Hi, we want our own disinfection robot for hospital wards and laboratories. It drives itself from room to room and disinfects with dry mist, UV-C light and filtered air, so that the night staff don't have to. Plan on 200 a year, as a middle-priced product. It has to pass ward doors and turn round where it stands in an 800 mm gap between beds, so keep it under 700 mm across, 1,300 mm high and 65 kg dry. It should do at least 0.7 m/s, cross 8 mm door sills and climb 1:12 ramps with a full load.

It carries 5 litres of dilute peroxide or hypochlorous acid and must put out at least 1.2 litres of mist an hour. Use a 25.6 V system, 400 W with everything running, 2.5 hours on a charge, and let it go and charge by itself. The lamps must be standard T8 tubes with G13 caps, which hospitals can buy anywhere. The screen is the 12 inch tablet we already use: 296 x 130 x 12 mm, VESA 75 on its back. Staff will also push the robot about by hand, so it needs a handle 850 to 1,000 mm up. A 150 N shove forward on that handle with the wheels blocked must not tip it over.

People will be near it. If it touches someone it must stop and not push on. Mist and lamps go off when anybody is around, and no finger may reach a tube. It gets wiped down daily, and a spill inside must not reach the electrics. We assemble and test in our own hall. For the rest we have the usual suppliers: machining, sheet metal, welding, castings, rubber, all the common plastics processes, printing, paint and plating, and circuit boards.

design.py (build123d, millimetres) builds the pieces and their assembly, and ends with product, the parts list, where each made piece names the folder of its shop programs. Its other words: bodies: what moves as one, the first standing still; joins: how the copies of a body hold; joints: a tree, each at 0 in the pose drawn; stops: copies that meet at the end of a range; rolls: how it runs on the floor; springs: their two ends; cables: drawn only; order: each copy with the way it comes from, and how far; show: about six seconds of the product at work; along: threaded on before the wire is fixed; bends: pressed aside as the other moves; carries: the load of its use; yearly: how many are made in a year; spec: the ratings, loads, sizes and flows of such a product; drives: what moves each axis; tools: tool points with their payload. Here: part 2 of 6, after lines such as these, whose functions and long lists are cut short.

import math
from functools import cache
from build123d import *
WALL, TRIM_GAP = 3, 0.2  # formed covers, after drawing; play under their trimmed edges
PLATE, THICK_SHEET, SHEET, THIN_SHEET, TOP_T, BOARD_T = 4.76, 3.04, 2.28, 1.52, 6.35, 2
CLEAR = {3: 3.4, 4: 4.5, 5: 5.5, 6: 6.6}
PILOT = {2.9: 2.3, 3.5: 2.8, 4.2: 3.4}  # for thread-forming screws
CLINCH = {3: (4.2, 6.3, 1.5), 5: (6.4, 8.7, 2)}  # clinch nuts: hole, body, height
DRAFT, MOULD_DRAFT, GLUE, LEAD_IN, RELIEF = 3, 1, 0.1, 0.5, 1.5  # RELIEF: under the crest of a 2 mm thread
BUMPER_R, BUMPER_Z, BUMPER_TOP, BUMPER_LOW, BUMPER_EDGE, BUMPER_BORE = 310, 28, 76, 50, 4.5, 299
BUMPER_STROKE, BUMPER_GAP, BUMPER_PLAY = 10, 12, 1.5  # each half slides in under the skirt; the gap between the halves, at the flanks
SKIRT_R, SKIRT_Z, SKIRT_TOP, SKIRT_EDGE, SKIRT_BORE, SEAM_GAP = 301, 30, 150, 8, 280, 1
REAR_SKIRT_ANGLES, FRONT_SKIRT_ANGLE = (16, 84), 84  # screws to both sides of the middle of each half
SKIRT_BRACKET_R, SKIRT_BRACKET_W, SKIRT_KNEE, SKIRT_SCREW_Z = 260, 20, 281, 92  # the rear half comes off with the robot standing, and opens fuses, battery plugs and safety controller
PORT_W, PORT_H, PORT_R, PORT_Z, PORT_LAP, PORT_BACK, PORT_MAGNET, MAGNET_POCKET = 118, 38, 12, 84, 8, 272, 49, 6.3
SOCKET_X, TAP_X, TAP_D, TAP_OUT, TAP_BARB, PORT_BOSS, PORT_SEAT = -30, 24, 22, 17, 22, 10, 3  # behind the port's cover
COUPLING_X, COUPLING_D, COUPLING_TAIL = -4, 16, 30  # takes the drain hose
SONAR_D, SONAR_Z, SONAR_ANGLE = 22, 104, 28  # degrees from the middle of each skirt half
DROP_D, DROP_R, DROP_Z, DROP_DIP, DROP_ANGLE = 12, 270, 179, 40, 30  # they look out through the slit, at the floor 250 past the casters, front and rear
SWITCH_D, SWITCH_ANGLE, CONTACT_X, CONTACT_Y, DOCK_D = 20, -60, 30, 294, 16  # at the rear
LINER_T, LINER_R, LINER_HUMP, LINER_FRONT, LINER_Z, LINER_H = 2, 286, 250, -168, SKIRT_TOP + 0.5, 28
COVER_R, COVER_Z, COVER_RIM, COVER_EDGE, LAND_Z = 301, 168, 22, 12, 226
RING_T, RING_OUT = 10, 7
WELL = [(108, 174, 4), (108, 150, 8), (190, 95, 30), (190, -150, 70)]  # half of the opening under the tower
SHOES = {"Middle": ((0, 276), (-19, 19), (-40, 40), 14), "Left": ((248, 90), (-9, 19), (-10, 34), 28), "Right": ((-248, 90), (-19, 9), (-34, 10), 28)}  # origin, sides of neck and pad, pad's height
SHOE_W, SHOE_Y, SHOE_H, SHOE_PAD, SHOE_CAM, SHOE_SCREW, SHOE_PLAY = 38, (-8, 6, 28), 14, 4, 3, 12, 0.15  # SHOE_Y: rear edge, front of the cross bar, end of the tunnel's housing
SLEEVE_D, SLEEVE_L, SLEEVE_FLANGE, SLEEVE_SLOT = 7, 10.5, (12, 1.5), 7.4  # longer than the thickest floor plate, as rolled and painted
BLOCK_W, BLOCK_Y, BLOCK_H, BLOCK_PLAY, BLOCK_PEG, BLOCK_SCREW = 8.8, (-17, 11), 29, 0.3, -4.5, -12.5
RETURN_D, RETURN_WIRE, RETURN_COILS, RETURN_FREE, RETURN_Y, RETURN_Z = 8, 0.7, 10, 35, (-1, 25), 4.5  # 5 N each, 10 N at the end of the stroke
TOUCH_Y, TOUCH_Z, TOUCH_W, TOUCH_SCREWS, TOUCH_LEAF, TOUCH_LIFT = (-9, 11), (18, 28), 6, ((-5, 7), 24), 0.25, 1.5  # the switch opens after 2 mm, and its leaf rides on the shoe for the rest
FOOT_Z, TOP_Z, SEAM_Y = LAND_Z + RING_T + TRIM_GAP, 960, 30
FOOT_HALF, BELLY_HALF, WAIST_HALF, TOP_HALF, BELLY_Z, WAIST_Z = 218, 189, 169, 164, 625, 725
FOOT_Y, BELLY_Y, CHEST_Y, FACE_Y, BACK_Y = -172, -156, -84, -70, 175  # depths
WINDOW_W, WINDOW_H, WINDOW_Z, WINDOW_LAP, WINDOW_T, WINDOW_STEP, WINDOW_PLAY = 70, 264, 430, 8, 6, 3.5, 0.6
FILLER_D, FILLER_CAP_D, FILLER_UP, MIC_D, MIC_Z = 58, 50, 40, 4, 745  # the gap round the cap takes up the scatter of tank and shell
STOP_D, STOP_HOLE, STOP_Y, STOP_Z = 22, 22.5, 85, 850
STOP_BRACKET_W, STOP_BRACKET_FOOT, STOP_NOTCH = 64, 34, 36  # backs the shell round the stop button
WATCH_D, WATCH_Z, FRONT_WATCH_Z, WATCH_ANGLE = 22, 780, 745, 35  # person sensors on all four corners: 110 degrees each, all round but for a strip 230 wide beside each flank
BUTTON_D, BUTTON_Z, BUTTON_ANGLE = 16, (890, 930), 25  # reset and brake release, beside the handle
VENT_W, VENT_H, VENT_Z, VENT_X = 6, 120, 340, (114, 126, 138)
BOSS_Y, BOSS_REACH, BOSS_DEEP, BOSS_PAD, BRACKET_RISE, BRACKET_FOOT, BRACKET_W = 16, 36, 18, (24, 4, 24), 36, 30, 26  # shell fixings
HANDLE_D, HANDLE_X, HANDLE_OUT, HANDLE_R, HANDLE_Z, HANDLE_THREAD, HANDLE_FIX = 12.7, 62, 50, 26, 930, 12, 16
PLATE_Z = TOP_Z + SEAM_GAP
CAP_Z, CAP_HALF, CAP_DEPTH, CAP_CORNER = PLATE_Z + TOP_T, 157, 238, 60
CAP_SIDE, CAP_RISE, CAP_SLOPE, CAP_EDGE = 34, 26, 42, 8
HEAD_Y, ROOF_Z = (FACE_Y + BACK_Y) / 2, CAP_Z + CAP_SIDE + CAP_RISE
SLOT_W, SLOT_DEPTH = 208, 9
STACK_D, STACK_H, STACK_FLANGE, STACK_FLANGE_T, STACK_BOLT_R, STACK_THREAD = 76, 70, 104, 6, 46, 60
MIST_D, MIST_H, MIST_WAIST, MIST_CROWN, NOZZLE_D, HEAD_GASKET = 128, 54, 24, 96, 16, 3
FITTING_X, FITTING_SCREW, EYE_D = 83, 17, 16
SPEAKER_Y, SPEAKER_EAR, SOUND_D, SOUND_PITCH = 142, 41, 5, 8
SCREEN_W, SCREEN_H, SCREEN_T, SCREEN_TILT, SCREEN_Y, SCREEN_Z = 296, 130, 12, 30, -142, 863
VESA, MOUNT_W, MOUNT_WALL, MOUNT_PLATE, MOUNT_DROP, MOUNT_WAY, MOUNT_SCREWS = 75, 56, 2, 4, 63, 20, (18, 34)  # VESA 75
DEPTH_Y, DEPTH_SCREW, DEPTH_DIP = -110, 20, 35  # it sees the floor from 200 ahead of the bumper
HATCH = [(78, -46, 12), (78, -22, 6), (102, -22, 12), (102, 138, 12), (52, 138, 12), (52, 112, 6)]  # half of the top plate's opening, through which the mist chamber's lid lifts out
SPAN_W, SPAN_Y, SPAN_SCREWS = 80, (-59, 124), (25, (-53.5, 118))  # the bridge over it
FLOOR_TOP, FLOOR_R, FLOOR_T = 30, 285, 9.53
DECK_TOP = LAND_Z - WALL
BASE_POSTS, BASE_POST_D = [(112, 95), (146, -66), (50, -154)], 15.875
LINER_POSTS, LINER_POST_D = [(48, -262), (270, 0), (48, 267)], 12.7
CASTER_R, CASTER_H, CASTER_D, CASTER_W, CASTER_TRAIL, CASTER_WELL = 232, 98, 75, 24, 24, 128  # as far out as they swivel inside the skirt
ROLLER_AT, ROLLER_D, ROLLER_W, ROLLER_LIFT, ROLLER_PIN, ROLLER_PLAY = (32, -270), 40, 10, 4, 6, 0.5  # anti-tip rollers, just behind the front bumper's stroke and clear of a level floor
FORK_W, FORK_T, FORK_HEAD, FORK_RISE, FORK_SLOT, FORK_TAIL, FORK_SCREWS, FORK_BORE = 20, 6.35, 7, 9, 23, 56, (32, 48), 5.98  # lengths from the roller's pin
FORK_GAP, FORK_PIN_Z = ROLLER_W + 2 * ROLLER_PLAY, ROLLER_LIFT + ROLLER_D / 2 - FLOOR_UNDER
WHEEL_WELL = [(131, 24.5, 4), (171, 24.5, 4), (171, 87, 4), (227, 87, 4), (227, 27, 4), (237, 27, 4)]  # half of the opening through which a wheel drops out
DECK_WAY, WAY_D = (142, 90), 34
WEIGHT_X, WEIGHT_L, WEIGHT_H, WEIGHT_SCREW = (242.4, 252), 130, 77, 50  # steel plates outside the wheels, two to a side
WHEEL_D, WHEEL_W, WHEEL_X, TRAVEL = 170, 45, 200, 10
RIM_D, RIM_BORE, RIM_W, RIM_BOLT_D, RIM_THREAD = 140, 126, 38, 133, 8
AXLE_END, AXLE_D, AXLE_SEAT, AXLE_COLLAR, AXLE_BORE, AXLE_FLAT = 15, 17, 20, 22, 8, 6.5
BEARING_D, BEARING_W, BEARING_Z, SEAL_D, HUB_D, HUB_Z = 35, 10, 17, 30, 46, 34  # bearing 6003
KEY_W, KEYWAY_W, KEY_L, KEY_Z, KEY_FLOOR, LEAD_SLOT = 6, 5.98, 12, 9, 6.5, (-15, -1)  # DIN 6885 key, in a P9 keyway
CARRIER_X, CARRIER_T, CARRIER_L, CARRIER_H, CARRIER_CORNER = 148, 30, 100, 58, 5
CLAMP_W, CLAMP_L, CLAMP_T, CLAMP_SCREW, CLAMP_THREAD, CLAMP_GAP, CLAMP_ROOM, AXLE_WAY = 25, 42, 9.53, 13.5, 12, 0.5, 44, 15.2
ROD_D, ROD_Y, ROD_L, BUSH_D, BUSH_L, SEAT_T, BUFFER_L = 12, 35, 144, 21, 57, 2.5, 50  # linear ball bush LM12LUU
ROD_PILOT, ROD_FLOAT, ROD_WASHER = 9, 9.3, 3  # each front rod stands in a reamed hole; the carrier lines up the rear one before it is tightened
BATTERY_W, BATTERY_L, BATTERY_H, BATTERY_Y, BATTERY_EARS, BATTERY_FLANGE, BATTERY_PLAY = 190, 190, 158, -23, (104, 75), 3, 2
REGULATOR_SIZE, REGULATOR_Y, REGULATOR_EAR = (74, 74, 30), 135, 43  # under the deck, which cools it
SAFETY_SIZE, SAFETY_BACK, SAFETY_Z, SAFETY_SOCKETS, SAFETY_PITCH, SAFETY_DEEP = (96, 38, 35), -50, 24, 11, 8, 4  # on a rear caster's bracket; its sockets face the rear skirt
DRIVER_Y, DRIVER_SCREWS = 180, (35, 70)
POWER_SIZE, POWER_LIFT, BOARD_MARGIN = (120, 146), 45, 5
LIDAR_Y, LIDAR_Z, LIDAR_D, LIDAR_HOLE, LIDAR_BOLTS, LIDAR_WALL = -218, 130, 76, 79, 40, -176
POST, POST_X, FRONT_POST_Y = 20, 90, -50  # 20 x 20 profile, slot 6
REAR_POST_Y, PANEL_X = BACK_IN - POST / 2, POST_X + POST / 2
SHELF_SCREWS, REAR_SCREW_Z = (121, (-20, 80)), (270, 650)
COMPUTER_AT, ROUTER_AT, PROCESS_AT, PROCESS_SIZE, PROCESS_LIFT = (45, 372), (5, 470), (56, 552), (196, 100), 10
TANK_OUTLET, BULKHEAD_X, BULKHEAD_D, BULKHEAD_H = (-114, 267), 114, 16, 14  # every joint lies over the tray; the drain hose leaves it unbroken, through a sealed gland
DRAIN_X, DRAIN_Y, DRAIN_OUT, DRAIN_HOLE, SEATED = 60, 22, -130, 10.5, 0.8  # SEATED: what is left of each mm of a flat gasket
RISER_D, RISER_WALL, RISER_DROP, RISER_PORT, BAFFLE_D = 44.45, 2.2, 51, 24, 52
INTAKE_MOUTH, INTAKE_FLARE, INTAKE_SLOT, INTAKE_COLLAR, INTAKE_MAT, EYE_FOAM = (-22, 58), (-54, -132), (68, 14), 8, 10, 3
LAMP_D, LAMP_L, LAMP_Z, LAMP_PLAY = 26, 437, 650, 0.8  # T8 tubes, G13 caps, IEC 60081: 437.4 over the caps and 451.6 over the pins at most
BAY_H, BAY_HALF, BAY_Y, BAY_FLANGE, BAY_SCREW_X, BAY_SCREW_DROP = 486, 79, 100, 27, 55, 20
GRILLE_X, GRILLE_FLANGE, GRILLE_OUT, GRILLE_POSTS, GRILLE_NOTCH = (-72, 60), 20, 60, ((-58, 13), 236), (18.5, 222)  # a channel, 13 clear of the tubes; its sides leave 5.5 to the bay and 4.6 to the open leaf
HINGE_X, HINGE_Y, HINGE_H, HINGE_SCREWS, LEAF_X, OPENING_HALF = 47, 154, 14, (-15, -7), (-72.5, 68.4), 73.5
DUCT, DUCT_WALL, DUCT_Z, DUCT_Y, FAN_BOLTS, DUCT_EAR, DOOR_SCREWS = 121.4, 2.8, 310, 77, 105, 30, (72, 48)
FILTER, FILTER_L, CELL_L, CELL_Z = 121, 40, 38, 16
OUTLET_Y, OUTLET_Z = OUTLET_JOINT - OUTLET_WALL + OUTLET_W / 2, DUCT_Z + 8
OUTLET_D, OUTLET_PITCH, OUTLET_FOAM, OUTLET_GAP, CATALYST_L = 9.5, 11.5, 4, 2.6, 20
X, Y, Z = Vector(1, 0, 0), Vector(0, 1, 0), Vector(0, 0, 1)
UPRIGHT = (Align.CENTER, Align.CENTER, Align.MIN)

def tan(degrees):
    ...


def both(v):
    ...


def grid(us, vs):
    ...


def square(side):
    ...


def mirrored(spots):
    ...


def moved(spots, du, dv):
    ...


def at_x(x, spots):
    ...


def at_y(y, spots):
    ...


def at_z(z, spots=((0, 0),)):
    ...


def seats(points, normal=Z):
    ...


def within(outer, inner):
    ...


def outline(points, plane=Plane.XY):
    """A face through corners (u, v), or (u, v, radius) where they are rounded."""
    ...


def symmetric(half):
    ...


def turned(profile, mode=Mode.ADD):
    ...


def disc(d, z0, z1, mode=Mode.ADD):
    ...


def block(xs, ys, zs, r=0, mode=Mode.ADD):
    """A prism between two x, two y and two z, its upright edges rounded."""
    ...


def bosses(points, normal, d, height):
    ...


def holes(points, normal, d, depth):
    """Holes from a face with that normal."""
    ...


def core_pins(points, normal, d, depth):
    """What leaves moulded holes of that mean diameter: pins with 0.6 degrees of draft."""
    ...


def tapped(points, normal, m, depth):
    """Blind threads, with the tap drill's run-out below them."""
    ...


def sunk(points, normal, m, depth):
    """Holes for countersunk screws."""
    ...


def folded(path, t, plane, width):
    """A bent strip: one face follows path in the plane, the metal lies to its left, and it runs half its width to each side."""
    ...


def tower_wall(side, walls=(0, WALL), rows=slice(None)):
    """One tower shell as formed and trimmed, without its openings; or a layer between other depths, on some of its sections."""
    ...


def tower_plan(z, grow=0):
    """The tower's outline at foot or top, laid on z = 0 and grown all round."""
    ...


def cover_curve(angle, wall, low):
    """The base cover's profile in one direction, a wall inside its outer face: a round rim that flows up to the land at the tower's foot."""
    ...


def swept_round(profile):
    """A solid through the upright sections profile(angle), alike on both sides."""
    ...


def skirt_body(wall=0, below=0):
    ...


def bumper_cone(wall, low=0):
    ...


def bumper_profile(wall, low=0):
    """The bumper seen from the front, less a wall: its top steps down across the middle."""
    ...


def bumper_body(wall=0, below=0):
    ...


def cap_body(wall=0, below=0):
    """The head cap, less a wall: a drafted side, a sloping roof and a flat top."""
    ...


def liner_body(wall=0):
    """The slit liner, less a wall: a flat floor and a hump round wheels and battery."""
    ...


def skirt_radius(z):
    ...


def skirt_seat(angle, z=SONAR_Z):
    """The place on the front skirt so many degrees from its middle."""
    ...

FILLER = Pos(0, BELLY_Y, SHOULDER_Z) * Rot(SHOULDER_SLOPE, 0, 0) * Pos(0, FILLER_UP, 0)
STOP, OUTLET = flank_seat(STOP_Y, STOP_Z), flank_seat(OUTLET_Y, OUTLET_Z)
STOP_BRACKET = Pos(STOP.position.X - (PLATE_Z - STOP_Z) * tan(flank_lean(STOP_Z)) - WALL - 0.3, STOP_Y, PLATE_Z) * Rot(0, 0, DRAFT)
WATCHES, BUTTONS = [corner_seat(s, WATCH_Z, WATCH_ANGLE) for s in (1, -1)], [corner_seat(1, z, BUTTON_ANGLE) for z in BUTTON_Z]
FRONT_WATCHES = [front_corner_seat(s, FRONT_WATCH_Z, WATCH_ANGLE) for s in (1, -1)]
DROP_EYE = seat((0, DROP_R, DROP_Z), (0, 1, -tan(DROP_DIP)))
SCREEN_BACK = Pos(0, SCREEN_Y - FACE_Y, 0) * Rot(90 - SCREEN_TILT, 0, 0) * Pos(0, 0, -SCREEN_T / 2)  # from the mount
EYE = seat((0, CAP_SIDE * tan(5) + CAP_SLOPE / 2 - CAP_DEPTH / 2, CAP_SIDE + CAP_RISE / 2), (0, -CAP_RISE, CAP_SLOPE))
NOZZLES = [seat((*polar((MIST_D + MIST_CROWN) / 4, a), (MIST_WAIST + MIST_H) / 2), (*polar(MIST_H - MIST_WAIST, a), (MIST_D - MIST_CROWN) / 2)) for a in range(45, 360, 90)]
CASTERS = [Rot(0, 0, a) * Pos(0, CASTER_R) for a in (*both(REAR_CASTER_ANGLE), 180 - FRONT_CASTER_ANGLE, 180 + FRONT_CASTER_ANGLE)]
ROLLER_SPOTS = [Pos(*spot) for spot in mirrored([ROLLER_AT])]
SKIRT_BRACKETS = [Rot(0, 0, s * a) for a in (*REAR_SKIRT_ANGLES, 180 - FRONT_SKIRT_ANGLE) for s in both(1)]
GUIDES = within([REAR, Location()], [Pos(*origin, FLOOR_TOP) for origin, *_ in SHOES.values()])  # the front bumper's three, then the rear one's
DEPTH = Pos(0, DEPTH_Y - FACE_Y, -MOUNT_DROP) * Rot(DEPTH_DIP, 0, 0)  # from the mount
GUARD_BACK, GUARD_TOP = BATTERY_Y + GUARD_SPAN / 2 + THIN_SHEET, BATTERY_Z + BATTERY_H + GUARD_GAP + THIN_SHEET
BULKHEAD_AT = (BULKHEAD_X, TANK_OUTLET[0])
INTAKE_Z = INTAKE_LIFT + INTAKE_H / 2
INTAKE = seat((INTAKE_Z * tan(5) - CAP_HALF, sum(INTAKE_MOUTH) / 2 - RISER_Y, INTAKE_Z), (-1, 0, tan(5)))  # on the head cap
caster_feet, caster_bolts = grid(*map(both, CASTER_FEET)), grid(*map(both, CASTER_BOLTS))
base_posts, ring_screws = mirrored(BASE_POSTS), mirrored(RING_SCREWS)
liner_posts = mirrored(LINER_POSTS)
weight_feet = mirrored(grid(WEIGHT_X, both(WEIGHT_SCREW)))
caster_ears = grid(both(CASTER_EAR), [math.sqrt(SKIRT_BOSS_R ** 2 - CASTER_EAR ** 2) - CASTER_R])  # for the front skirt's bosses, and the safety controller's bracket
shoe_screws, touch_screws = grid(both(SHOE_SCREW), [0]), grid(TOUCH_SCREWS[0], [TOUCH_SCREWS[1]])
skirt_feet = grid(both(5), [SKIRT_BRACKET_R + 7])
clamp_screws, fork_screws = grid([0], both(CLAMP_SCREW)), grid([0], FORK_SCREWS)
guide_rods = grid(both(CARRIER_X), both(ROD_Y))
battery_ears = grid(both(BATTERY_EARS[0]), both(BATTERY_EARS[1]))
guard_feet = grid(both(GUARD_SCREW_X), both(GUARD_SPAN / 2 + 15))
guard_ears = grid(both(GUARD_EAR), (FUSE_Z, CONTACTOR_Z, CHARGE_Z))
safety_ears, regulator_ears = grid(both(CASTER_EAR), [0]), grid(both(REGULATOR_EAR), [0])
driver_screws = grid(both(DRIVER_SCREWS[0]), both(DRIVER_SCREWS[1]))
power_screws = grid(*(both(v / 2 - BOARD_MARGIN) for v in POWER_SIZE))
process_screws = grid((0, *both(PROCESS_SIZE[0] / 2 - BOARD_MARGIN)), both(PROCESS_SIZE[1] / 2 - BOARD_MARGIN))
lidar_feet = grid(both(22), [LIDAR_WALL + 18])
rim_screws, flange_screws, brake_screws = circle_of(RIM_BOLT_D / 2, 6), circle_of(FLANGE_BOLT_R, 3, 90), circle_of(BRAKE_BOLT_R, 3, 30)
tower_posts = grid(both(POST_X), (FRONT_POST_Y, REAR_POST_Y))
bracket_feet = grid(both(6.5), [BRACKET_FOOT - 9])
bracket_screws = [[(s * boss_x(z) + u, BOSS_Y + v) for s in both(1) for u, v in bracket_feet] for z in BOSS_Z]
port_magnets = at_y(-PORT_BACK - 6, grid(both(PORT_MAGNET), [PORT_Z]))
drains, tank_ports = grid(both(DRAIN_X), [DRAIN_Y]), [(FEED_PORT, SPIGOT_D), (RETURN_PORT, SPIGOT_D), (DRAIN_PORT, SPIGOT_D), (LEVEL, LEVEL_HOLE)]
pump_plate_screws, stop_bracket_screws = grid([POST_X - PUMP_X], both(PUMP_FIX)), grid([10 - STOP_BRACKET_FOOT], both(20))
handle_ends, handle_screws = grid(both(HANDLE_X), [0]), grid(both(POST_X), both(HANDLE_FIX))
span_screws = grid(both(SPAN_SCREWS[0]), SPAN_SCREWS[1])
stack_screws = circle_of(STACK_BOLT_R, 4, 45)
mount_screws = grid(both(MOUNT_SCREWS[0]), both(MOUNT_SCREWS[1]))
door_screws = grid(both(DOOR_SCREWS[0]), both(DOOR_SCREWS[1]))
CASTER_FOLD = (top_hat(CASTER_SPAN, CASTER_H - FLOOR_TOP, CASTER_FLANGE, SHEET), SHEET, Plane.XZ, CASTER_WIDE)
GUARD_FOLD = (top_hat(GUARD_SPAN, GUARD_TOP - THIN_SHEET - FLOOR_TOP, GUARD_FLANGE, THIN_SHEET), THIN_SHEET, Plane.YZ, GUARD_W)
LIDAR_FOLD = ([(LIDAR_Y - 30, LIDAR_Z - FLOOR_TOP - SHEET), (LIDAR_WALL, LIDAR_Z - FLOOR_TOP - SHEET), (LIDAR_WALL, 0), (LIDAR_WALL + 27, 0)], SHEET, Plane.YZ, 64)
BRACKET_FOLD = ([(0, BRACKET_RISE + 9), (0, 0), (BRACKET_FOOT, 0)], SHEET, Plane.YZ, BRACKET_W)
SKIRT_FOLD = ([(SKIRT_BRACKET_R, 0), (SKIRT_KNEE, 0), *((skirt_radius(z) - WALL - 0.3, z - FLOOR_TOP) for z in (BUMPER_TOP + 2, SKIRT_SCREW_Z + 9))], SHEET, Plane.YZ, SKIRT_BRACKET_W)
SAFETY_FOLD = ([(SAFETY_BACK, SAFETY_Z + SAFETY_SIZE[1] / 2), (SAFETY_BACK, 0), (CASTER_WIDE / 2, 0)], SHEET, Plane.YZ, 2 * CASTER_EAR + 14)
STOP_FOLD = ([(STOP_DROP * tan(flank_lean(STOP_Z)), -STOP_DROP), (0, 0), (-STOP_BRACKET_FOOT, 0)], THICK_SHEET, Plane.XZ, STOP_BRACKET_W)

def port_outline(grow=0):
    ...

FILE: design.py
def port_prism(grow, back, front=SKIRT_R + 5):
    """The port's outline, grown, between two distances from the robot's axis."""
    return Solid.extrude(Pos(0, -back, 0) * port_outline(grow), Y * (back - front))


def skirt_half(ports):
    """Half of the skirt, facing -y, with the oblong port and round holes (angle, height, diameter); its lower edge follows the bumper."""
    with BuildPart() as skirt:
        add(skirt_body())
        add(skirt_body(WALL, 5), mode=Mode.SUBTRACT)
        disc(2 * SKIRT_BORE, 0, COVER_Z, Mode.SUBTRACT)
        split(bisect_by=Plane.XZ.offset(SEAM_GAP / 2))
        extrude(bumper_profile(-BUMPER_PLAY), BUMPER_R, dir=-Y, mode=Mode.SUBTRACT)
        add(port_prism(0, SKIRT_BORE), mode=Mode.SUBTRACT)
        for angle, z, d in ports:
            with Locations(skirt_seat(angle, z)):
                Cylinder(d / 2, 20, mode=Mode.SUBTRACT)
    return skirt.part


FRONT_PORTS = [(SONAR_ANGLE, SONAR_Z, SONAR_D), *[(a, SKIRT_SCREW_Z, CLEAR[5]) for a in both(FRONT_SKIRT_ANGLE)]]
REAR_PORTS = [*[(a, SONAR_Z, SONAR_D) for a in both(SONAR_ANGLE)], (SWITCH_ANGLE, SONAR_Z, SWITCH_D), *[(s * a, SKIRT_SCREW_Z, CLEAR[5]) for a in REAR_SKIRT_ANGLES for s in both(1)]]


def make_front_skirt():
    return skirt_half(FRONT_PORTS)


def make_rear_skirt():
    return skirt_half(REAR_PORTS)


def make_bumper():
    """One half; three shoes carry it on the floor plate."""
    with BuildPart() as bumper:
        add(bumper_body())
        add(bumper_body(WALL, 5), mode=Mode.SUBTRACT)
        disc(2 * BUMPER_BORE, 0, SKIRT_TOP, Mode.SUBTRACT)
        split(bisect_by=Plane.XZ.offset(BUMPER_GAP / 2))
    return bumper.part


TUNNEL_H, SPRING_PIN = RETURN_Z + RETURN_D / 2 + 0.7, (RETURN_D - 2 * RETURN_WIRE - 1, 4)


def bumper_shoe(origin, neck, pad, pad_h):
    """Bonded inside the bumper. Two sleeves guide it in the floor plate's slots, its tunnel holds a spring, and its rear edge lifts the switch's leaf"""
    ring, (back, bar, front), room = Pos(-origin[0], -origin[1], -FLOOR_TOP), SHOE_Y, both(BLOCK_W / 2 + BLOCK_PLAY)
    reach = math.sqrt(BUMPER_R ** 2 - (abs(origin[0]) + abs(sum(neck)) / 2) ** 2) - origin[1]
    with BuildPart() as shoe:
        block(pad, (0, BUMPER_R), (SHOE_PLAY, pad_h))
        add(ring * bumper_cone(WALL + GLUE + SHOE_PAD), mode=Mode.SUBTRACT)
        extrude(outline([(back, SHOE_PLAY), (bar, SHOE_PLAY), (bar, SHOE_H), (back + SHOE_CAM, SHOE_H), (back, SHOE_H - SHOE_CAM)], Plane.YZ), SHOE_W / 2, both=True)
        block(both(room[1] + SHOE_PAD), (bar, front), (SHOE_PLAY, SHOE_H))
        block(neck, (bar, BUMPER_R), (SHOE_PLAY, SHOE_PAD))
        if pad_h > SHOE_H:
            extrude(outline([(front, SHOE_PAD), (reach, SHOE_PAD), (reach, pad_h), (reach - 15, pad_h), (front, SHOE_H)], Plane.YZ.offset(sum(neck) / 2)), SHOE_PAD / 2, both=True)
        add(ring * bumper_cone(WALL + GLUE), mode=Mode.INTERSECT)
        block(room, (back, RETURN_Y[1]), (0, TUNNEL_H), mode=Mode.SUBTRACT)
        block(room, (back, BLOCK_Y[1] + BUMPER_STROKE + 1), (0, SHOE_H), mode=Mode.SUBTRACT)
        bosses(at_y(RETURN_Y[1], [(0, RETURN_Z)]), -Y, *SPRING_PIN)
        holes(at_z(SHOE_H, shoe_screws), Z, PILOT[4.2], SHOE_H)
    return shoe.part


def make_middle_shoe():
    return bumper_shoe(*SHOES["Middle"])


def make_left_shoe():
    return bumper_shoe(*SHOES["Left"])


def make_right_shoe():
    return bumper_shoe(*SHOES["Right"])


def make_switch_block():
    """Pegged and screwed to the floor plate, in a shoe's tunnel; backs the spring and carries the switch"""
    (back, front), roof = BLOCK_Y, TUNNEL_H + BLOCK_PLAY
    with BuildPart() as stand:
        extrude(outline([(back, 0), (RETURN_Y[0], 0), (RETURN_Y[0], roof), (front, roof), (front, BLOCK_H, 1.5), (TOUCH_Y[0], BLOCK_H, 1.5), (back, SHOE_H + 2, 1.5)], Plane.YZ), BLOCK_W / 2, both=True)
        bosses(at_y(RETURN_Y[0], [(0, RETURN_Z)]), Y, *SPRING_PIN)
        bosses(at_z(0, [(0, BLOCK_PEG)]), -Z, CLEAR[4] - BLOCK_PLAY, 4)
        holes(at_z(0, [(0, BLOCK_SCREW)]), -Z, PILOT[4.2], 13)
        holes(at_x(BLOCK_W / 2, touch_screws), X, PILOT[2.9], BLOCK_W)
    return stand.part


def make_bumper_spring():
    return coil(RETURN_D, RETURN_WIRE, RETURN_Y[1] - RETURN_Y[0])


def port_flange(t):
    """A pad that lies on the skirt's inner face and laps over the port."""
    return (port_prism(PORT_LAP, PORT_BACK) & skirt_body(WALL + GLUE)) - skirt_body(WALL + GLUE + t)


def make_port_bezel():
    """Bonded behind the front port; carries the service socket, the drain tap, its coupling and the cover's magnets, in seats that centre it."""
    with BuildPart() as bezel:
        add(port_prism(1, PORT_BACK + 3))
        add(skirt_body(WALL + GLUE + 1), mode=Mode.INTERSECT)
        add(port_flange(2.5))
        add(port_prism(-1, PORT_BACK + 6), mode=Mode.SUBTRACT)
        bosses(port_magnets, Y, 11, 6)
        bosses(port_magnets, -Y, PORT_BOSS + 6, PORT_SEAT)
        with Locations(*seats(port_magnets, -Y)):
            Cone(PORT_BOSS / 2 + 0.3, PORT_BOSS / 2 + 1.5, PORT_SEAT, align=UPRIGHT, mode=Mode.SUBTRACT)
        holes(port_magnets, -Y, MAGNET_POCKET, 3)
        for x, d in ((SOCKET_X, 16), (COUPLING_X, COUPLING_D + 0.4), (TAP_X, TAP_D + 0.4)):
            holes(at_y(-PORT_BACK, [(x, PORT_Z)]), Y, d, 6)
    return bezel.part


def make_port_cover():
    """Held by two magnets; a nail gets behind its lower edge at a rebate."""
    with BuildPart() as cover:
        add(port_prism(-2.5, PORT_BACK + 10))
        add(skirt_body(), mode=Mode.INTERSECT)
        add(skirt_body(WALL), mode=Mode.SUBTRACT)
        block(both(10), (1.5 - skirt_radius(PORT_Z), -PORT_BACK), (0, PORT_Z - PORT_H / 2 + 6), mode=Mode.SUBTRACT)
        bosses(port_magnets, -Y, PORT_BOSS, 14.5)
        holes(port_magnets, Y, MAGNET_POCKET, 3)
    return cover.part


def make_contact_block():
    """Fills the rear port and carries the dock's receiver and the charging contacts, each between two ribs that keep it from turning"""
    studs = at_y(-CONTACT_Y, grid(both(CONTACT_X), [PORT_Z]))
    with BuildPart() as contacts:
        add(port_flange(4))
        add(port_prism(0.6, CONTACT_Y - 1), mode=Mode.SUBTRACT)
        add(port_prism(-0.6, CONTACT_Y - 10, CONTACT_Y))
        add(port_prism(-3, PORT_BACK, CONTACT_Y - 3), mode=Mode.SUBTRACT)
        bosses(studs, Y, 20, 6)
        for x, s in grid(both(CONTACT_X), both(1)):
            block((x - 7, x + 7), (-CONTACT_Y, 1 - CONTACT_T - CONTACT_Y), [PORT_Z + s * (CONTACT_FLATS / 2 + gap) for gap in (0.3, 2.6)])
        holes(studs, -Y, CLEAR[6], 6)
        holes(at_y(-CONTACT_Y, [(0, PORT_Z)]), -Y, DOCK_D, 3)
    return contacts.part


CONTACT_D, CONTACT_FLATS, CONTACT_T, CONTACT_STUD, CONTACT_RELIEF = 22.225, 19.05, 3, 26, (4.6, 2)
CONTACT_PROFILE = [(0, -CONTACT_STUD), (2.3, -CONTACT_STUD), (3, 0.7 - CONTACT_STUD), (3, -CONTACT_RELIEF[1]), (CONTACT_RELIEF[0] / 2, -CONTACT_RELIEF[1]), (CONTACT_RELIEF[0] / 2, 0),
                   (CONTACT_D / 2, 0), (CONTACT_D / 2, CONTACT_T - 1), (CONTACT_D / 2 - 1, CONTACT_T), (0, CONTACT_T)]


def make_charge_contact():
    """One nut holds it in the block; the lug lies between that nut and a second one, with a spring washer, so that no plastic is in the joint."""
    with BuildPart() as contact:
        turned(CONTACT_PROFILE)
        with BuildSketch():
            RegularPolygon(CONTACT_FLATS / 2, 6, major_radius=False)
        extrude(amount=CONTACT_STUD, both=True, mode=Mode.INTERSECT)
    return contact.part


def make_slit_liner():
    with BuildPart() as liner:
        add(liner_body())
        add(liner_body(LINER_T), mode=Mode.SUBTRACT)
        disc(2 * LINER_R, 0, LINER_H, Mode.INTERSECT)
        holes(at_z(LINER_T + 1, [(0, LIDAR_Y)]), Z, LIDAR_HOLE, 5)
        holes(at_z(LINER_T, liner_posts), Z, CLEAR[4], LINER_T)
    return liner.part


def make_base_cover():
    with BuildPart() as cover:
        add(swept_round(lambda a: cover_curve(a, 0, COVER_Z) + cover_curve(a, WALL, COVER_Z)[::-1]))
        extrude(outline(symmetric(WELL)), FOOT_Z, dir=Z, mode=Mode.SUBTRACT)
        holes(at_z(LAND_Z + 1, ring_screws), Z, CLEAR[4], WALL + 2)
    return cover.part


def make_drop_mount():
    """Bonded inside the base cover's rim, above the lidar's plane; aims a drop sensor down through the slit"""
    low, high, half = COVER_Z + 1, COVER_Z + 13, DROP_D / 2 + 6
    rim = [(COVER_R - WALL - GLUE - (z - COVER_Z) * tan(5), z) for z in (low, high)]
    with BuildPart() as mount:
        revolve(outline([*rim, (DROP_R + 6, DROP_Z + 13), (DROP_R + 2, DROP_Z + 13), (DROP_R - 14, low + 3), (DROP_R - 14, low)], Plane.YZ), Axis.Z)
        block(both(half), (0, COVER_R), (0, LAND_Z), mode=Mode.INTERSECT)
        with Locations(DROP_EYE):
            Cylinder(DROP_D / 2 + 2.5, 60, align=UPRIGHT, mode=Mode.SUBTRACT)
        holes([DROP_EYE.position], Plane(DROP_EYE).z_dir, DROP_D, 20)
        holes([(DROP_EYE * Pos(0, 0, -WALL)).position], Plane(DROP_EYE).z_dir, DROP_D + 5, 20)
    return mount.part


def make_skirt_bracket():
    """Takes a screw of a skirt from the side; it leans out over the room that the bumper slides in"""
    with BuildPart() as bracket:
        folded(*SKIRT_FOLD)
        holes(at_z(SHEET, skirt_feet), Z, CLEAR[4], SHEET)
        holes(at_y(skirt_radius(SKIRT_SCREW_Z), [(0, SKIRT_SCREW_Z - FLOOR_TOP)]), (0, 1, tan(DRAFT)), 4, 2 * WALL)
    return bracket.part


def make_foot_ring():
    with BuildPart() as ring:
        extrude(tower_plan(FOOT_Z, RING_OUT), RING_T)
        extrude(outline(symmetric(WELL)), RING_T, dir=Z, mode=Mode.SUBTRACT)
        holes(at_z(RING_T, ring_screws), Z, CLEAR[4], RING_T)
    return ring.part


# ================================================================ Covers of the tower
def window_outline(grow=0):
    with BuildSketch() as oblong:
        SlotOverall(WINDOW_H + 2 * grow, WINDOW_W + 2 * grow, rotation=90)
    return oblong.face()

def make_front_shell():
    with BuildPart() as shell:
        add(tower_wall(-1))
        extrude(Plane.XZ * Pos(0, WINDOW_Z) * window_outline(), 200, dir=-Y, mode=Mode.SUBTRACT)
        with Locations(FILLER):
            Cylinder(FILLER_D / 2, 14, mode=Mode.SUBTRACT)
        with Locations(*FRONT_WATCHES):
            Cylinder(WATCH_D / 2, 12, mode=Mode.SUBTRACT)
        holes(at_y(FACE_Y - 15, [(0, MIC_Z)]), -Y, MIC_D, 25)
        holes(at_y(FACE_Y - 5, moved(mount_screws, 0, SCREEN_Z)), -Y, CLEAR[4], 10)
        holes(at_y(FACE_Y - 5, [(0, SCREEN_Z)]), -Y, MOUNT_WAY, 10)
    return shell.part


def rear_openings():
    """Lamp opening, air inlet and vents of the rear shell, seen along y"""
    with BuildSketch() as openings:
        with Locations((0, LAMP_Z)):
            RectangleRounded(2 * OPENING_HALF, BAY_H + 1, 4)
        with Locations((0, DUCT_Z)):
            RectangleRounded(FILTER + 3, FILTER + 3, 4)
        with Locations(*mirrored([(x, VENT_Z) for x in VENT_X])):
            SlotOverall(VENT_H, VENT_W, rotation=90)
    return openings.sketch


rear_holes = [(grid(both(POST_X), REAR_SCREW_Z), CLEAR[4]), (moved(door_screws, 0, DUCT_Z), CLEAR[6]), (moved(handle_screws, 0, HANDLE_Z), CLEAR[4])]
rear_seats = [(STOP, STOP_HOLE), *grid(WATCHES, [WATCH_D]), *grid(BUTTONS, [BUTTON_D])]
outlet_holes = grid([OUTLET_Y + OUTLET_PITCH * k for k in range(-2, 3)], [OUTLET_Z + OUTLET_PITCH * k for k in range(-3, 4)])


def make_rear_shell():
    with BuildPart() as shell:
        add(tower_wall(1))
        extrude(Plane.XZ.offset(-BACK_Y - 5) * rear_openings(), 25, dir=-Y, mode=Mode.SUBTRACT)
        for spots, d in rear_holes:
            holes(at_y(BACK_Y + 1, spots), Y, d, WALL + 2)
        holes(at_x(FOOT_HALF, outlet_holes), X, OUTLET_D, FOOT_HALF - BELLY_HALF)
        for place, d in rear_seats:
            with Locations(place):
                Cylinder(d / 2, 12, mode=Mode.SUBTRACT)
    return shell.part


def stop_notch():
    r, z = STOP_NOTCH / 2, STOP_Z - PLATE_Z
    return outline([(-r, z - r, 6), (STOP_BRACKET_W, z - r), (STOP_BRACKET_W, z + r), (-r, z + r, 6)], Plane.YZ)


def make_stop_bracket():
    """Hangs from the top plate and forks round the stop button's nut, so that a blow goes into the frame"""
    with BuildPart() as bracket:
        folded(*STOP_FOLD)
        extrude(stop_notch(), 10, both=True, mode=Mode.SUBTRACT)
        holes(at_z(0, stop_bracket_screws), Z, CLEAR[4], THICK_SHEET)
    return bracket.part


def make_window():
    with BuildPart() as window:
        extrude(window_outline(-WINDOW_PLAY), WINDOW_STEP, dir=-Z)
        extrude(Pos(0, 0, -WINDOW_STEP) * window_outline(WINDOW_LAP), WINDOW_T - WINDOW_STEP, dir=-Z)
    return window.part


def boss_pin():
    return core_pins(at_y(0, [(0, 0)]), Y, PILOT[4.2], BOSS_DEEP)


def make_shell_boss():
    """Moulded along y; its pad takes the draft of flank or skirt"""
    pad_l, pad_t, pad_w = BOSS_PAD
    with BuildPart() as boss:
        for y, outer, inset in ((0, BOSS_REACH, 0), (pad_l, BOSS_REACH - pad_l * tan(DRAFT), pad_l * tan(MOULD_DRAFT))):
            add(outline([(x, s * (pad_w / 2 - inset)) for x, s in ((outer, -1), (outer, 1), (BOSS_REACH - pad_t + inset, 1), (BOSS_REACH - pad_t + inset, -1))], Plane.XZ.offset(y)))
        loft()
        with BuildSketch(Plane.XZ):
            with Locations((BOSS_REACH / 2, 0)):
                Rectangle(BOSS_REACH - 5, 3)
            Circle(5)
        extrude(amount=BOSS_DEEP, taper=MOULD_DRAFT)
        roots = [e for e in boss.edges() if e.bounding_box().size.Y > BOSS_DEEP - 1 and 1 < abs(e.center().Z) < 2 and e.center().X > 0]
        fillet(roots, 0.8)
        add(boss_pin(), mode=Mode.SUBTRACT)
    return boss.part


def make_shell_bracket():
    with BuildPart() as bracket:
        folded(*BRACKET_FOLD)
        holes(at_y(0, [(0, BRACKET_RISE)]), -Y, CLEAR[5], SHEET)
        holes(at_z(SHEET, bracket_feet), Z, CLEAR[3], SHEET)
    return bracket.part


def make_handle():
    with BuildPart() as handle:
        with BuildLine(Plane.XZ):
            FilletPolyline(*symmetric([(HANDLE_X, 0), (HANDLE_X, HANDLE_OUT)]), radius=HANDLE_R)
        with BuildSketch():
            with Locations((HANDLE_X, 0)):
                Circle(HANDLE_D / 2)
        sweep()
        tapped(at_z(0, handle_ends), -Z, 6, HANDLE_THREAD)
    return handle.part


def make_handle_plate():
    """Leads the handle's load past the shell into both rear posts"""
    with BuildPart() as plate:
        block(both(PANEL_X), both(HANDLE_FIX + 8), (0, TOP_T), 8)
        holes(at_z(TOP_T, handle_screws), Z, CLEAR[4], TOP_T)
        sunk(at_z(0, handle_ends), -Z, 6, TOP_T)
    return plate.part


# ================================================================ Head and screen
cap_holes = [([(0, 0)], 46), (stack_screws, CLEAR[4]), (grid(both(FITTING_X), [0]), 12), (grid(both(FITTING_X), both(FITTING_SCREW)), CLEAR[3])]


sound_holes = at_y(CAP_DEPTH / 2, grid([SOUND_PITCH * k for k in range(-4, 5)], (12, 12 + SOUND_PITCH)))


def intake_slot():
    """The blower's air comes in here"""
    with BuildSketch(Plane.YZ.offset(-CAP_HALF)) as slot:
        with Locations((INTAKE.position.Y, INTAKE_Z)):
            RectangleRounded(*INTAKE_SLOT, 5)
    return slot.sketch.face()


def make_head_cap():
    with BuildPart() as cap:
        add(cap_body(0, -TRIM_GAP))
        add(cap_body(WALL, 5), mode=Mode.SUBTRACT)
        for spots, d in cap_holes:
            holes(at_z(CAP_SIDE + CAP_RISE, spots), Z, d, WALL + 1)
        holes(sound_holes, Y, SOUND_D, 2 * WALL + 1)
        with Locations(EYE):
            Cylinder(EYE_D / 2, 12, mode=Mode.SUBTRACT)
        extrude(intake_slot(), 2 * WALL + 1, dir=X, mode=Mode.SUBTRACT)
    return cap.part


def make_top_plate():
    with BuildPart() as plate:
        extrude(tower_plan(TOP_Z), TOP_T)
        block(both(SLOT_W / 2), (FACE_Y - 10, FACE_Y + SLOT_DEPTH), (0, TOP_T), 2, Mode.SUBTRACT)
        extrude(outline(symmetric(HATCH)), TOP_T, dir=Z, mode=Mode.SUBTRACT)
        holes(at_z(TOP_T, tower_posts), Z, CLEAR[5], TOP_T)
        holes(at_z(TOP_T, span_screws + [tuple((STOP_BRACKET * Pos(*spot)).position)[:2] for spot in stop_bracket_screws]), Z, 4, TOP_T)
        holes(at_z(TOP_T, bracket_screws[2] + grid(both(SPEAKER_EAR), [SPEAKER_Y])), Z, 3, TOP_T)
    return plate.part


def make_roof_bridge():
    """Carries the roof posts across the top plate's opening"""
    with BuildPart() as bridge:
        block(both(SPAN_W / 2), SPAN_Y, (0, PLATE), 8)
        holes(at_z(PLATE, [(0, HEAD_Y)]), Z, RISER_D + 3.55, PLATE)
        holes(at_z(PLATE, span_screws + moved(stack_screws, 0, HEAD_Y)), Z, CLEAR[4], PLATE)
    return bridge.part


def make_vent_filter():
    """The dark strip over the screen: open-cell foam, through which the cooling air leaves."""
    with BuildPart() as strip:
        block(both(SLOT_W / 2 - 2.2), (-6, 0), (0, 6))
    return strip.part


STACK_BORE, STACK_NECK, STACK_RELIEF, STACK_TOP = 40, 55, STACK_H + 4, STACK_H + 14
MIST_BORE, MIST_DEEP, MIST_LEAD, MIST_THREAD, NOZZLE_BORE, NOZZLE_ENDS, NOZZLE_WAY = STACK_THREAD - 2.2, 42, 1.5, 18, 12, (-14, 8), 38
STACK_PROFILE = [(STACK_BORE / 2, 30), (RISER_D / 2 + 0.15, 30), (RISER_D / 2 + 0.15, 3.2), (24.2, 3.2), (24.2, 0), (STACK_FLANGE / 2, 0), (STACK_FLANGE / 2, STACK_FLANGE_T, 2), (STACK_D / 2, STACK_FLANGE_T, 2),
                 (STACK_D / 2, STACK_H), *grid([STACK_NECK / 2], (STACK_H, STACK_RELIEF)), (STACK_THREAD / 2, STACK_RELIEF), (STACK_THREAD / 2, STACK_TOP - RELIEF), (STACK_THREAD / 2 - RELIEF, STACK_TOP), (STACK_BORE / 2, STACK_TOP)]
MIST_PROFILE = [(0, MIST_DEEP), (MIST_BORE / 2, MIST_DEEP), (MIST_BORE / 2, MIST_THREAD), (STACK_THREAD / 2, MIST_THREAD), (STACK_THREAD / 2, MIST_LEAD), (STACK_THREAD / 2 + MIST_LEAD, 0),
                (MIST_D / 2 - 16, 0, 8), (MIST_D / 2, 8, 5), (MIST_D / 2, MIST_WAIST, 8), (MIST_CROWN / 2, MIST_H, 8), (0, MIST_H)]
NOZZLE_PROFILE = [(NOZZLE_D / 2 - 0.5, NOZZLE_ENDS[0]), (NOZZLE_D / 2 + 0.04, NOZZLE_ENDS[0] + 1), (NOZZLE_D / 2 + 0.04, 0), (11, 0), (11, 3), (8, NOZZLE_ENDS[1]), *grid([NOZZLE_BORE / 2], NOZZLE_ENDS[::-1])]


def make_stack():
    with BuildPart() as stack:
        turned(STACK_PROFILE)
        holes(at_z(STACK_FLANGE_T, stack_screws), Z, CLEAR[4], STACK_FLANGE_T)
    return stack.part


def make_mist_head():
    with BuildPart() as head:
        turned(MIST_PROFILE)
        with Locations(*NOZZLES):
            Cylinder(NOZZLE_D / 2, 2 * NOZZLE_WAY, mode=Mode.SUBTRACT)
    return head.part


def make_nozzle():
    with BuildPart() as nozzle:
        turned(NOZZLE_PROFILE)
    return nozzle.part


def make_screen_mount():
    """A hollow wedge from the shell to the screen's VESA 75 face; the depth camera hangs under it."""
    (low_y, low_z), (high_y, high_z) = (tuple((SCREEN_BACK * Pos(0, v, -1)).position)[1:] for v in both(VESA / 2 + 7))
    side = outline([(0, -44), (0, 46), (high_y, high_z), (low_y, low_z), *[(*tuple((DEPTH * Pos(0, v)).position)[1:], 6) for v in (-14, 16)]], Plane.YZ)
    camera_screws, up = [(DEPTH * Pos(x, 0)).position for x in both(DEPTH_SCREW)], Plane(DEPTH).z_dir
    with BuildPart() as mount:
        extrude(side, MOUNT_W / 2, both=True)
        with BuildSketch(Plane(SCREEN_BACK)):
            RectangleRounded(VESA + 16, VESA + 16, 8)
        extrude(amount=-MOUNT_PLATE)
        extrude(Face(side.outer_wire().offset_2d(-MOUNT_WALL)), MOUNT_W / 2 - MOUNT_WALL, both=True, mode=Mode.SUBTRACT)
        with BuildSketch(Plane(SCREEN_BACK)):
            Rectangle(MOUNT_W - 2 * MOUNT_WALL, VESA - 4)
        extrude(amount=-MOUNT_PLATE, mode=Mode.SUBTRACT)
        bosses(at_y(0, mount_screws), -Y, 10, 15)
        bosses(camera_screws, up, 9, 11)
        holes(at_y(0, mount_screws), Y, PILOT[4.2], 15)
        holes(camera_screws, -up, PILOT[3.5], 11)
        holes(at_y(0, [(0, 0)]), Y, MOUNT_WAY, MOUNT_WALL)
        holes([DEPTH.position], -up, 12, MOUNT_WALL)
        with Locations(*within([SCREEN_BACK], seats(at_z(0, square(VESA))))):
            Cylinder(CLEAR[4] / 2, 2 * MOUNT_PLATE + 2, mode=Mode.SUBTRACT)
    return mount.part


# ================================================================ Chassis
def roller_notch():
    """Opens the floor plate's rim for a roller and the head of its fork"""
    wide, narrow, step = FORK_W / 2 + ROLLER_PLAY, FORK_GAP / 2 + ROLLER_PLAY, FORK_HEAD + ROLLER_PLAY
    return outline(symmetric([(wide, -ROLLER_D), (wide, step, 1), (narrow, step), (narrow, FORK_SLOT, 4)]))


def make_floor_plate():
    with BuildPart() as plate:
        disc(2 * FLOOR_R, -FLOOR_T, 0)
        for s in both(1):
            half = [(s * x, y, r) for x, y, r in WHEEL_WELL]
            extrude(outline(half + [(x, -y, r) for x, y, r in half[::-1]]), FLOOR_T, dir=-Z, mode=Mode.SUBTRACT)
        block(both(BATTERY_W / 2 + BATTERY_PLAY), [BATTERY_Y + y for y in both(BATTERY_L / 2 + BATTERY_PLAY)], (-FLOOR_T, 0), 4, Mode.SUBTRACT)
        with BuildSketch():
            with Locations(*within(CASTERS, [Pos(0, CASTER_WELL / 2)])):
                SlotOverall(2 * CASTER_WELL, CASTER_WELL, rotation=90)
            with Locations(*within(GUIDES, [Pos(x, -BUMPER_STROKE / 2, -FLOOR_TOP) for x, _ in shoe_screws])):
                SlotOverall(BUMPER_STROKE + SLEEVE_D + 0.1, SLEEVE_SLOT, rotation=90)
            with Locations(*ROLLER_SPOTS):
                add(roller_notch())
        extrude(amount=-FLOOR_T, mode=Mode.SUBTRACT)
        holes(at_z(0, base_posts), Z, CLEAR[5], FLOOR_T)
        holes(at_z(0, guide_rods[::2]), Z, ROD_PILOT, FLOOR_T)
        holes(at_z(0, guide_rods[1::2]), Z, ROD_FLOAT, FLOOR_T)
        holes(at_z(0, grid(both(DRAIN_X), [DRAIN_OUT])), Z, CLEAR[6], FLOOR_T)
        holes(at_z(0, liner_posts + weight_feet) + [p.position for p in within(GUIDES, [Pos(0, y, -FLOOR_TOP) for y in (BLOCK_PEG, BLOCK_SCREW)])], Z, CLEAR[4], FLOOR_T)
        holes([p.position for p in within(CASTERS, seats(at_z(0, caster_feet)))] + at_z(0, moved(battery_ears, 0, BATTERY_Y)), Z, 4, FLOOR_T)
        holes(at_z(0, moved(guard_feet, 0, BATTERY_Y) + moved(driver_screws, 0, DRIVER_Y) + lidar_feet), Z, 4, FLOOR_T)
        holes(at_z(0, moved(power_screws, 0, DRIVER_Y)), Z, 3, FLOOR_T)
        holes([p.position for p in within(SKIRT_BRACKETS, seats(at_z(0, skirt_feet)))], Z, 4, FLOOR_T)
        holes([p.position for p in within(ROLLER_SPOTS, seats(at_z(0, fork_screws)))], Z, 5, FLOOR_T)
    return plate.part


def make_deck():
    with BuildPart() as deck:
        extrude(tower_plan(FOOT_Z, 2), -PLATE)
        holes(at_z(0, mirrored([DECK_WAY])), Z, WAY_D, PLATE)
        for spots, d in ((tower_posts, CLEAR[5]), (ring_screws + moved(regulator_ears, 0, REGULATOR_Y), 4), (bracket_screws[0], 3), (drains, 10), ([BULKHEAD_AT], BULKHEAD_D)):
            holes(at_z(0, spots), Z, d, PLATE)
        sunk(at_z(0, base_posts), Z, 5, PLATE)
    return deck.part


POSTS = {"base": (BASE_POST_D, DECK_TOP - PLATE - FLOOR_TOP, 5), "liner": (LINER_POST_D, LINER_Z - FLOOR_TOP, 4), "roof": (9.525, CAP_SIDE + CAP_RISE - WALL - PLATE, 4), "guard": (9.525, GRILLE_OUT, 4)}


def round_post(d, length, m):
    """A length of bar, faced and tapped at both ends."""
    with BuildPart() as post:
        disc(d, 0, length)
        chamfer(post.edges().filter_by(GeomType.CIRCLE), LEAD_IN)
        tapped(at_z(0), -Z, m, 3 * m)
        tapped(at_z(length), Z, m, 3 * m)
    return post.part


def make_base_post():
    return round_post(*POSTS["base"])


def make_liner_post():
    return round_post(*POSTS["liner"])


def make_roof_post():
    return round_post(*POSTS["roof"])


def make_guard_post():
    return round_post(*POSTS["guard"])


def make_caster_bracket():
    with BuildPart() as bracket:
        folded(*CASTER_FOLD)
        holes(at_z(SHEET, caster_feet), Z, CLEAR[4], SHEET)
        holes(at_z(CASTER_H - FLOOR_TOP, caster_bolts), -Z, CLINCH[5][0], SHEET)
        holes(at_z(CASTER_H - FLOOR_TOP, caster_ears), -Z, CLEAR[4], SHEET)
    return bracket.part


FORK_OUTLINE = symmetric([(FORK_W / 2, -FORK_HEAD, 1), (FORK_W / 2, FORK_TAIL, 4)])
FORK_MOUTH = symmetric([(FORK_GAP / 2, -ROLLER_D / 2, 3.5), (FORK_GAP / 2, FORK_SLOT, 3.5)])


def make_roller_fork():
    """Its tail bears on the floor plate from below; its head stands in the plate's notch, with the roller's pin pressed through both cheeks"""
    with BuildPart() as fork:
        extrude(outline(FORK_OUTLINE, Plane.XY.offset(-FORK_T)), FORK_T + FORK_RISE, dir=Z)
        block(both(FORK_W), (FORK_HEAD, FORK_TAIL), (0, FORK_RISE), mode=Mode.SUBTRACT)
        extrude(outline(FORK_MOUTH), FORK_RISE, both=True, mode=Mode.SUBTRACT)
        holes(at_x(FORK_W / 2, [(0, FORK_PIN_Z)]), X, FORK_BORE, FORK_W)
        sunk(at_z(-FORK_T, fork_screws), -Z, 5, FORK_T)
    return fork.part


def make_trim_weight():
    """Stands on edge on the floor plate, outside a wheel; its mass keeps the robot upright when the handle is shoved"""
    with BuildPart() as weight:
        block(both(FLOOR_T / 2), both(WEIGHT_L / 2), (0, WEIGHT_H))
        tapped(at_z(0, grid([0], both(WEIGHT_SCREW))), -Z, 4, 12)
    return weight.part


def make_controller_bracket():
    """Stands on a caster's bracket, round its clinch nuts, and holds the safety controller upright."""
    with BuildPart() as bracket:
        folded(*SAFETY_FOLD)
        holes(at_z(SHEET, caster_bolts), Z, CLINCH[5][1] + 2.3, SHEET)
        holes(at_z(SHEET, caster_ears), Z, 4, SHEET)
        holes(at_y(SAFETY_BACK, moved(safety_ears, 0, SAFETY_Z)), -Y, 4, SHEET)
    return bracket.part


def make_battery_guard():
    with BuildPart() as guard:
        folded(*GUARD_FOLD)
        holes(at_z(THIN_SHEET, guard_feet), Z, CLEAR[4], THIN_SHEET)
        holes(at_y(GUARD_BACK - BATTERY_Y, moved(guard_ears, 0, -FLOOR_TOP)), Y, CLINCH[3][0], THIN_SHEET)
    return guard.part


def make_lidar_bracket():
    with BuildPart() as bracket:
        folded(*LIDAR_FOLD)
        holes(at_z(SHEET, lidar_feet), Z, CLEAR[4], SHEET)
        holes(at_z(LIDAR_Z - FLOOR_TOP, moved(square(LIDAR_BOLTS), 0, LIDAR_Y)), Z, CLEAR[3], SHEET)
        holes(at_z(LIDAR_Z - FLOOR_TOP, [(0, LIDAR_Y)]), Z, 16, SHEET)
    return bracket.part


def bare_board(size, screws):
    with BuildPart() as board:
        block(both(size[0] / 2), both(size[1] / 2), (0, BOARD_T))
        holes(at_z(BOARD_T, screws), Z, 3.2, BOARD_T)
    return board.part


def make_power_board():
    return bare_board(POWER_SIZE, power_screws)


def make_process_board():
    return bare_board(PROCESS_SIZE, process_screws)


# ================================================================ Hub motor (z along the axle, outward) and suspension
AXLE_IN, AXLE_STEP, AXLE_OUT = CARRIER_X - CARRIER_T / 2 - WHEEL_X, CARRIER_X + CARRIER_T / 2 - WHEEL_X, BEARING_Z + BEARING_W
FLAT_END, AXLE_BORE_END = AXLE_STEP - 2, -6
AXLE_SLOTS = {"Keyway": (KEY_FLOOR, KEY_L, KEY_Z), "Lead slot": (0, LEAD_SLOT[1] - LEAD_SLOT[0], sum(LEAD_SLOT) / 2)}  # floor, length, middle
AXLE_PROFILE = [(0, AXLE_BORE_END + 0.3 * AXLE_BORE), (AXLE_BORE / 2, AXLE_BORE_END), (AXLE_BORE / 2, AXLE_IN), (AXLE_END / 2 - 0.7, AXLE_IN), (AXLE_END / 2 - 0.02, AXLE_IN + 0.7), (AXLE_END / 2 - 0.02, AXLE_STEP), (AXLE_D / 2 - 0.4, AXLE_STEP),
                (AXLE_D / 2, AXLE_STEP + 1), (AXLE_D / 2, -BEARING_Z), (AXLE_COLLAR / 2, -BEARING_Z), (AXLE_COLLAR / 2, 1), (AXLE_SEAT / 2, 1), (AXLE_SEAT / 2, BEARING_Z - 0.7), (AXLE_SEAT / 2 - 0.4, BEARING_Z),
                (AXLE_D / 2, BEARING_Z), (AXLE_D / 2, AXLE_OUT - 0.7), (AXLE_D / 2 - 0.5, AXLE_OUT), (0, AXLE_OUT)]
RIM_HALF = [(RIM_BORE / 2, RIM_W / 2 - LEAD_IN), (RIM_BORE / 2 + LEAD_IN, RIM_W / 2), (RIM_D / 2 - LEAD_IN, RIM_W / 2), (RIM_D / 2, RIM_W / 2 - LEAD_IN)]
RIM_PROFILE = RIM_HALF + [(r, -z) for r, z in RIM_HALF[::-1]]

HUB_PROFILE = [(BEARING_D / 2 + 0.5, BEARING_Z), (RIM_BORE / 2 - 0.5, BEARING_Z), (RIM_BORE / 2 - 0.02, BEARING_Z + 0.5), (RIM_BORE / 2 - 0.02, RIM_W / 2), (RIM_D / 2 - 0.25, RIM_W / 2), (RIM_D / 2 - 0.25, WHEEL_W / 2),
               (HUB_D / 2, WHEEL_W / 2, 3), (HUB_D / 2, HUB_Z - 1), (HUB_D / 2 - 1, HUB_Z), (SEAL_D / 2 + LEAD_IN, HUB_Z), (SEAL_D / 2, HUB_Z - LEAD_IN), (SEAL_D / 2, AXLE_OUT + 0.1), (BEARING_D / 2 - 0.01, AXLE_OUT + 0.1), (BEARING_D / 2 - 0.01, BEARING_Z + 0.5)]  # bearing seat N7


def make_axle():
    """Bored for the motor's lead, with a flat for the clamp and a keyway for the stator."""
    with BuildPart() as axle:
        turned(AXLE_PROFILE)
        block(both(10), (AXLE_FLAT, 10), (AXLE_IN, FLAT_END), mode=Mode.SUBTRACT)
        for floor, length, middle in AXLE_SLOTS.values():
            with BuildSketch(Plane.XZ.offset(-floor)):
                with Locations((0, middle)):
                    SlotOverall(length, KEYWAY_W, rotation=90)
            extrude(amount=-AXLE_COLLAR, mode=Mode.SUBTRACT)
    return axle.part


def make_rim():
    with BuildPart() as rim:
        turned(RIM_PROFILE)
        for s in both(1):
            tapped(at_z(s * RIM_W / 2, rim_screws), Z * s, 3, RIM_THREAD)
    return rim.part


def make_hub_cover():
    """Three screws hold the brake's hub to the inner one, and the encoder's ring to the outer one."""
    with BuildPart() as cover:
        turned(HUB_PROFILE)
        holes(at_z(WHEEL_W / 2, rim_screws), Z, CLEAR[3], (WHEEL_W - RIM_W) / 2)
        holes(at_z(WHEEL_W / 2, flange_screws), Z, CLEAR[3], WHEEL_W / 2 - BEARING_Z)
    return cover.part


CLAMP_SEAT = CLAMP_GAP - AXLE_FLAT


def make_carrier():
    """The axle's seat is open below, so that the wheel drops out when its clamp is off."""
    with BuildPart() as carrier:
        block(both(CARRIER_T / 2), both(CARRIER_L / 2), both(CARRIER_H / 2), CARRIER_CORNER)
        holes(at_z(CARRIER_H / 2, grid([0], both(ROD_Y))), Z, BUSH_D, CARRIER_H)
        chamfer([e for e in carrier.edges().filter_by(GeomType.CIRCLE) if e.is_closed], LEAD_IN)
        holes(at_x(CARRIER_T / 2, [(0, 0)]), X, AXLE_END, CARRIER_T)
        block(both(CARRIER_T), both(AXLE_WAY / 2), (-CARRIER_H, 0), mode=Mode.SUBTRACT)
        block(both(CARRIER_T), both(CLAMP_ROOM / 2), (-CARRIER_H, CLAMP_SEAT), mode=Mode.SUBTRACT)
        tapped(at_z(CLAMP_SEAT, clamp_screws), -Z, 6, CLAMP_THREAD)
    return carrier.part


def make_axle_clamp():
    """Presses on the axle's flat and takes the motor's torque."""
    with BuildPart() as clamp:
        block(both(CLAMP_W / 2), both(CLAMP_L / 2), (-CLAMP_T, 0), 4)
        holes(at_z(0, clamp_screws), Z, CLEAR[6], CLAMP_T)
    return clamp.part


def make_bridge():
    with BuildPart() as bridge:
        block(both(13), both(ROD_Y + 13), (0, TOP_T), 8)
        holes(at_z(TOP_T, grid([0], both(ROD_Y))), Z, CLEAR[6], TOP_T)
        holes(at_z(TOP_T), Z, 6, TOP_T)
    return bridge.part
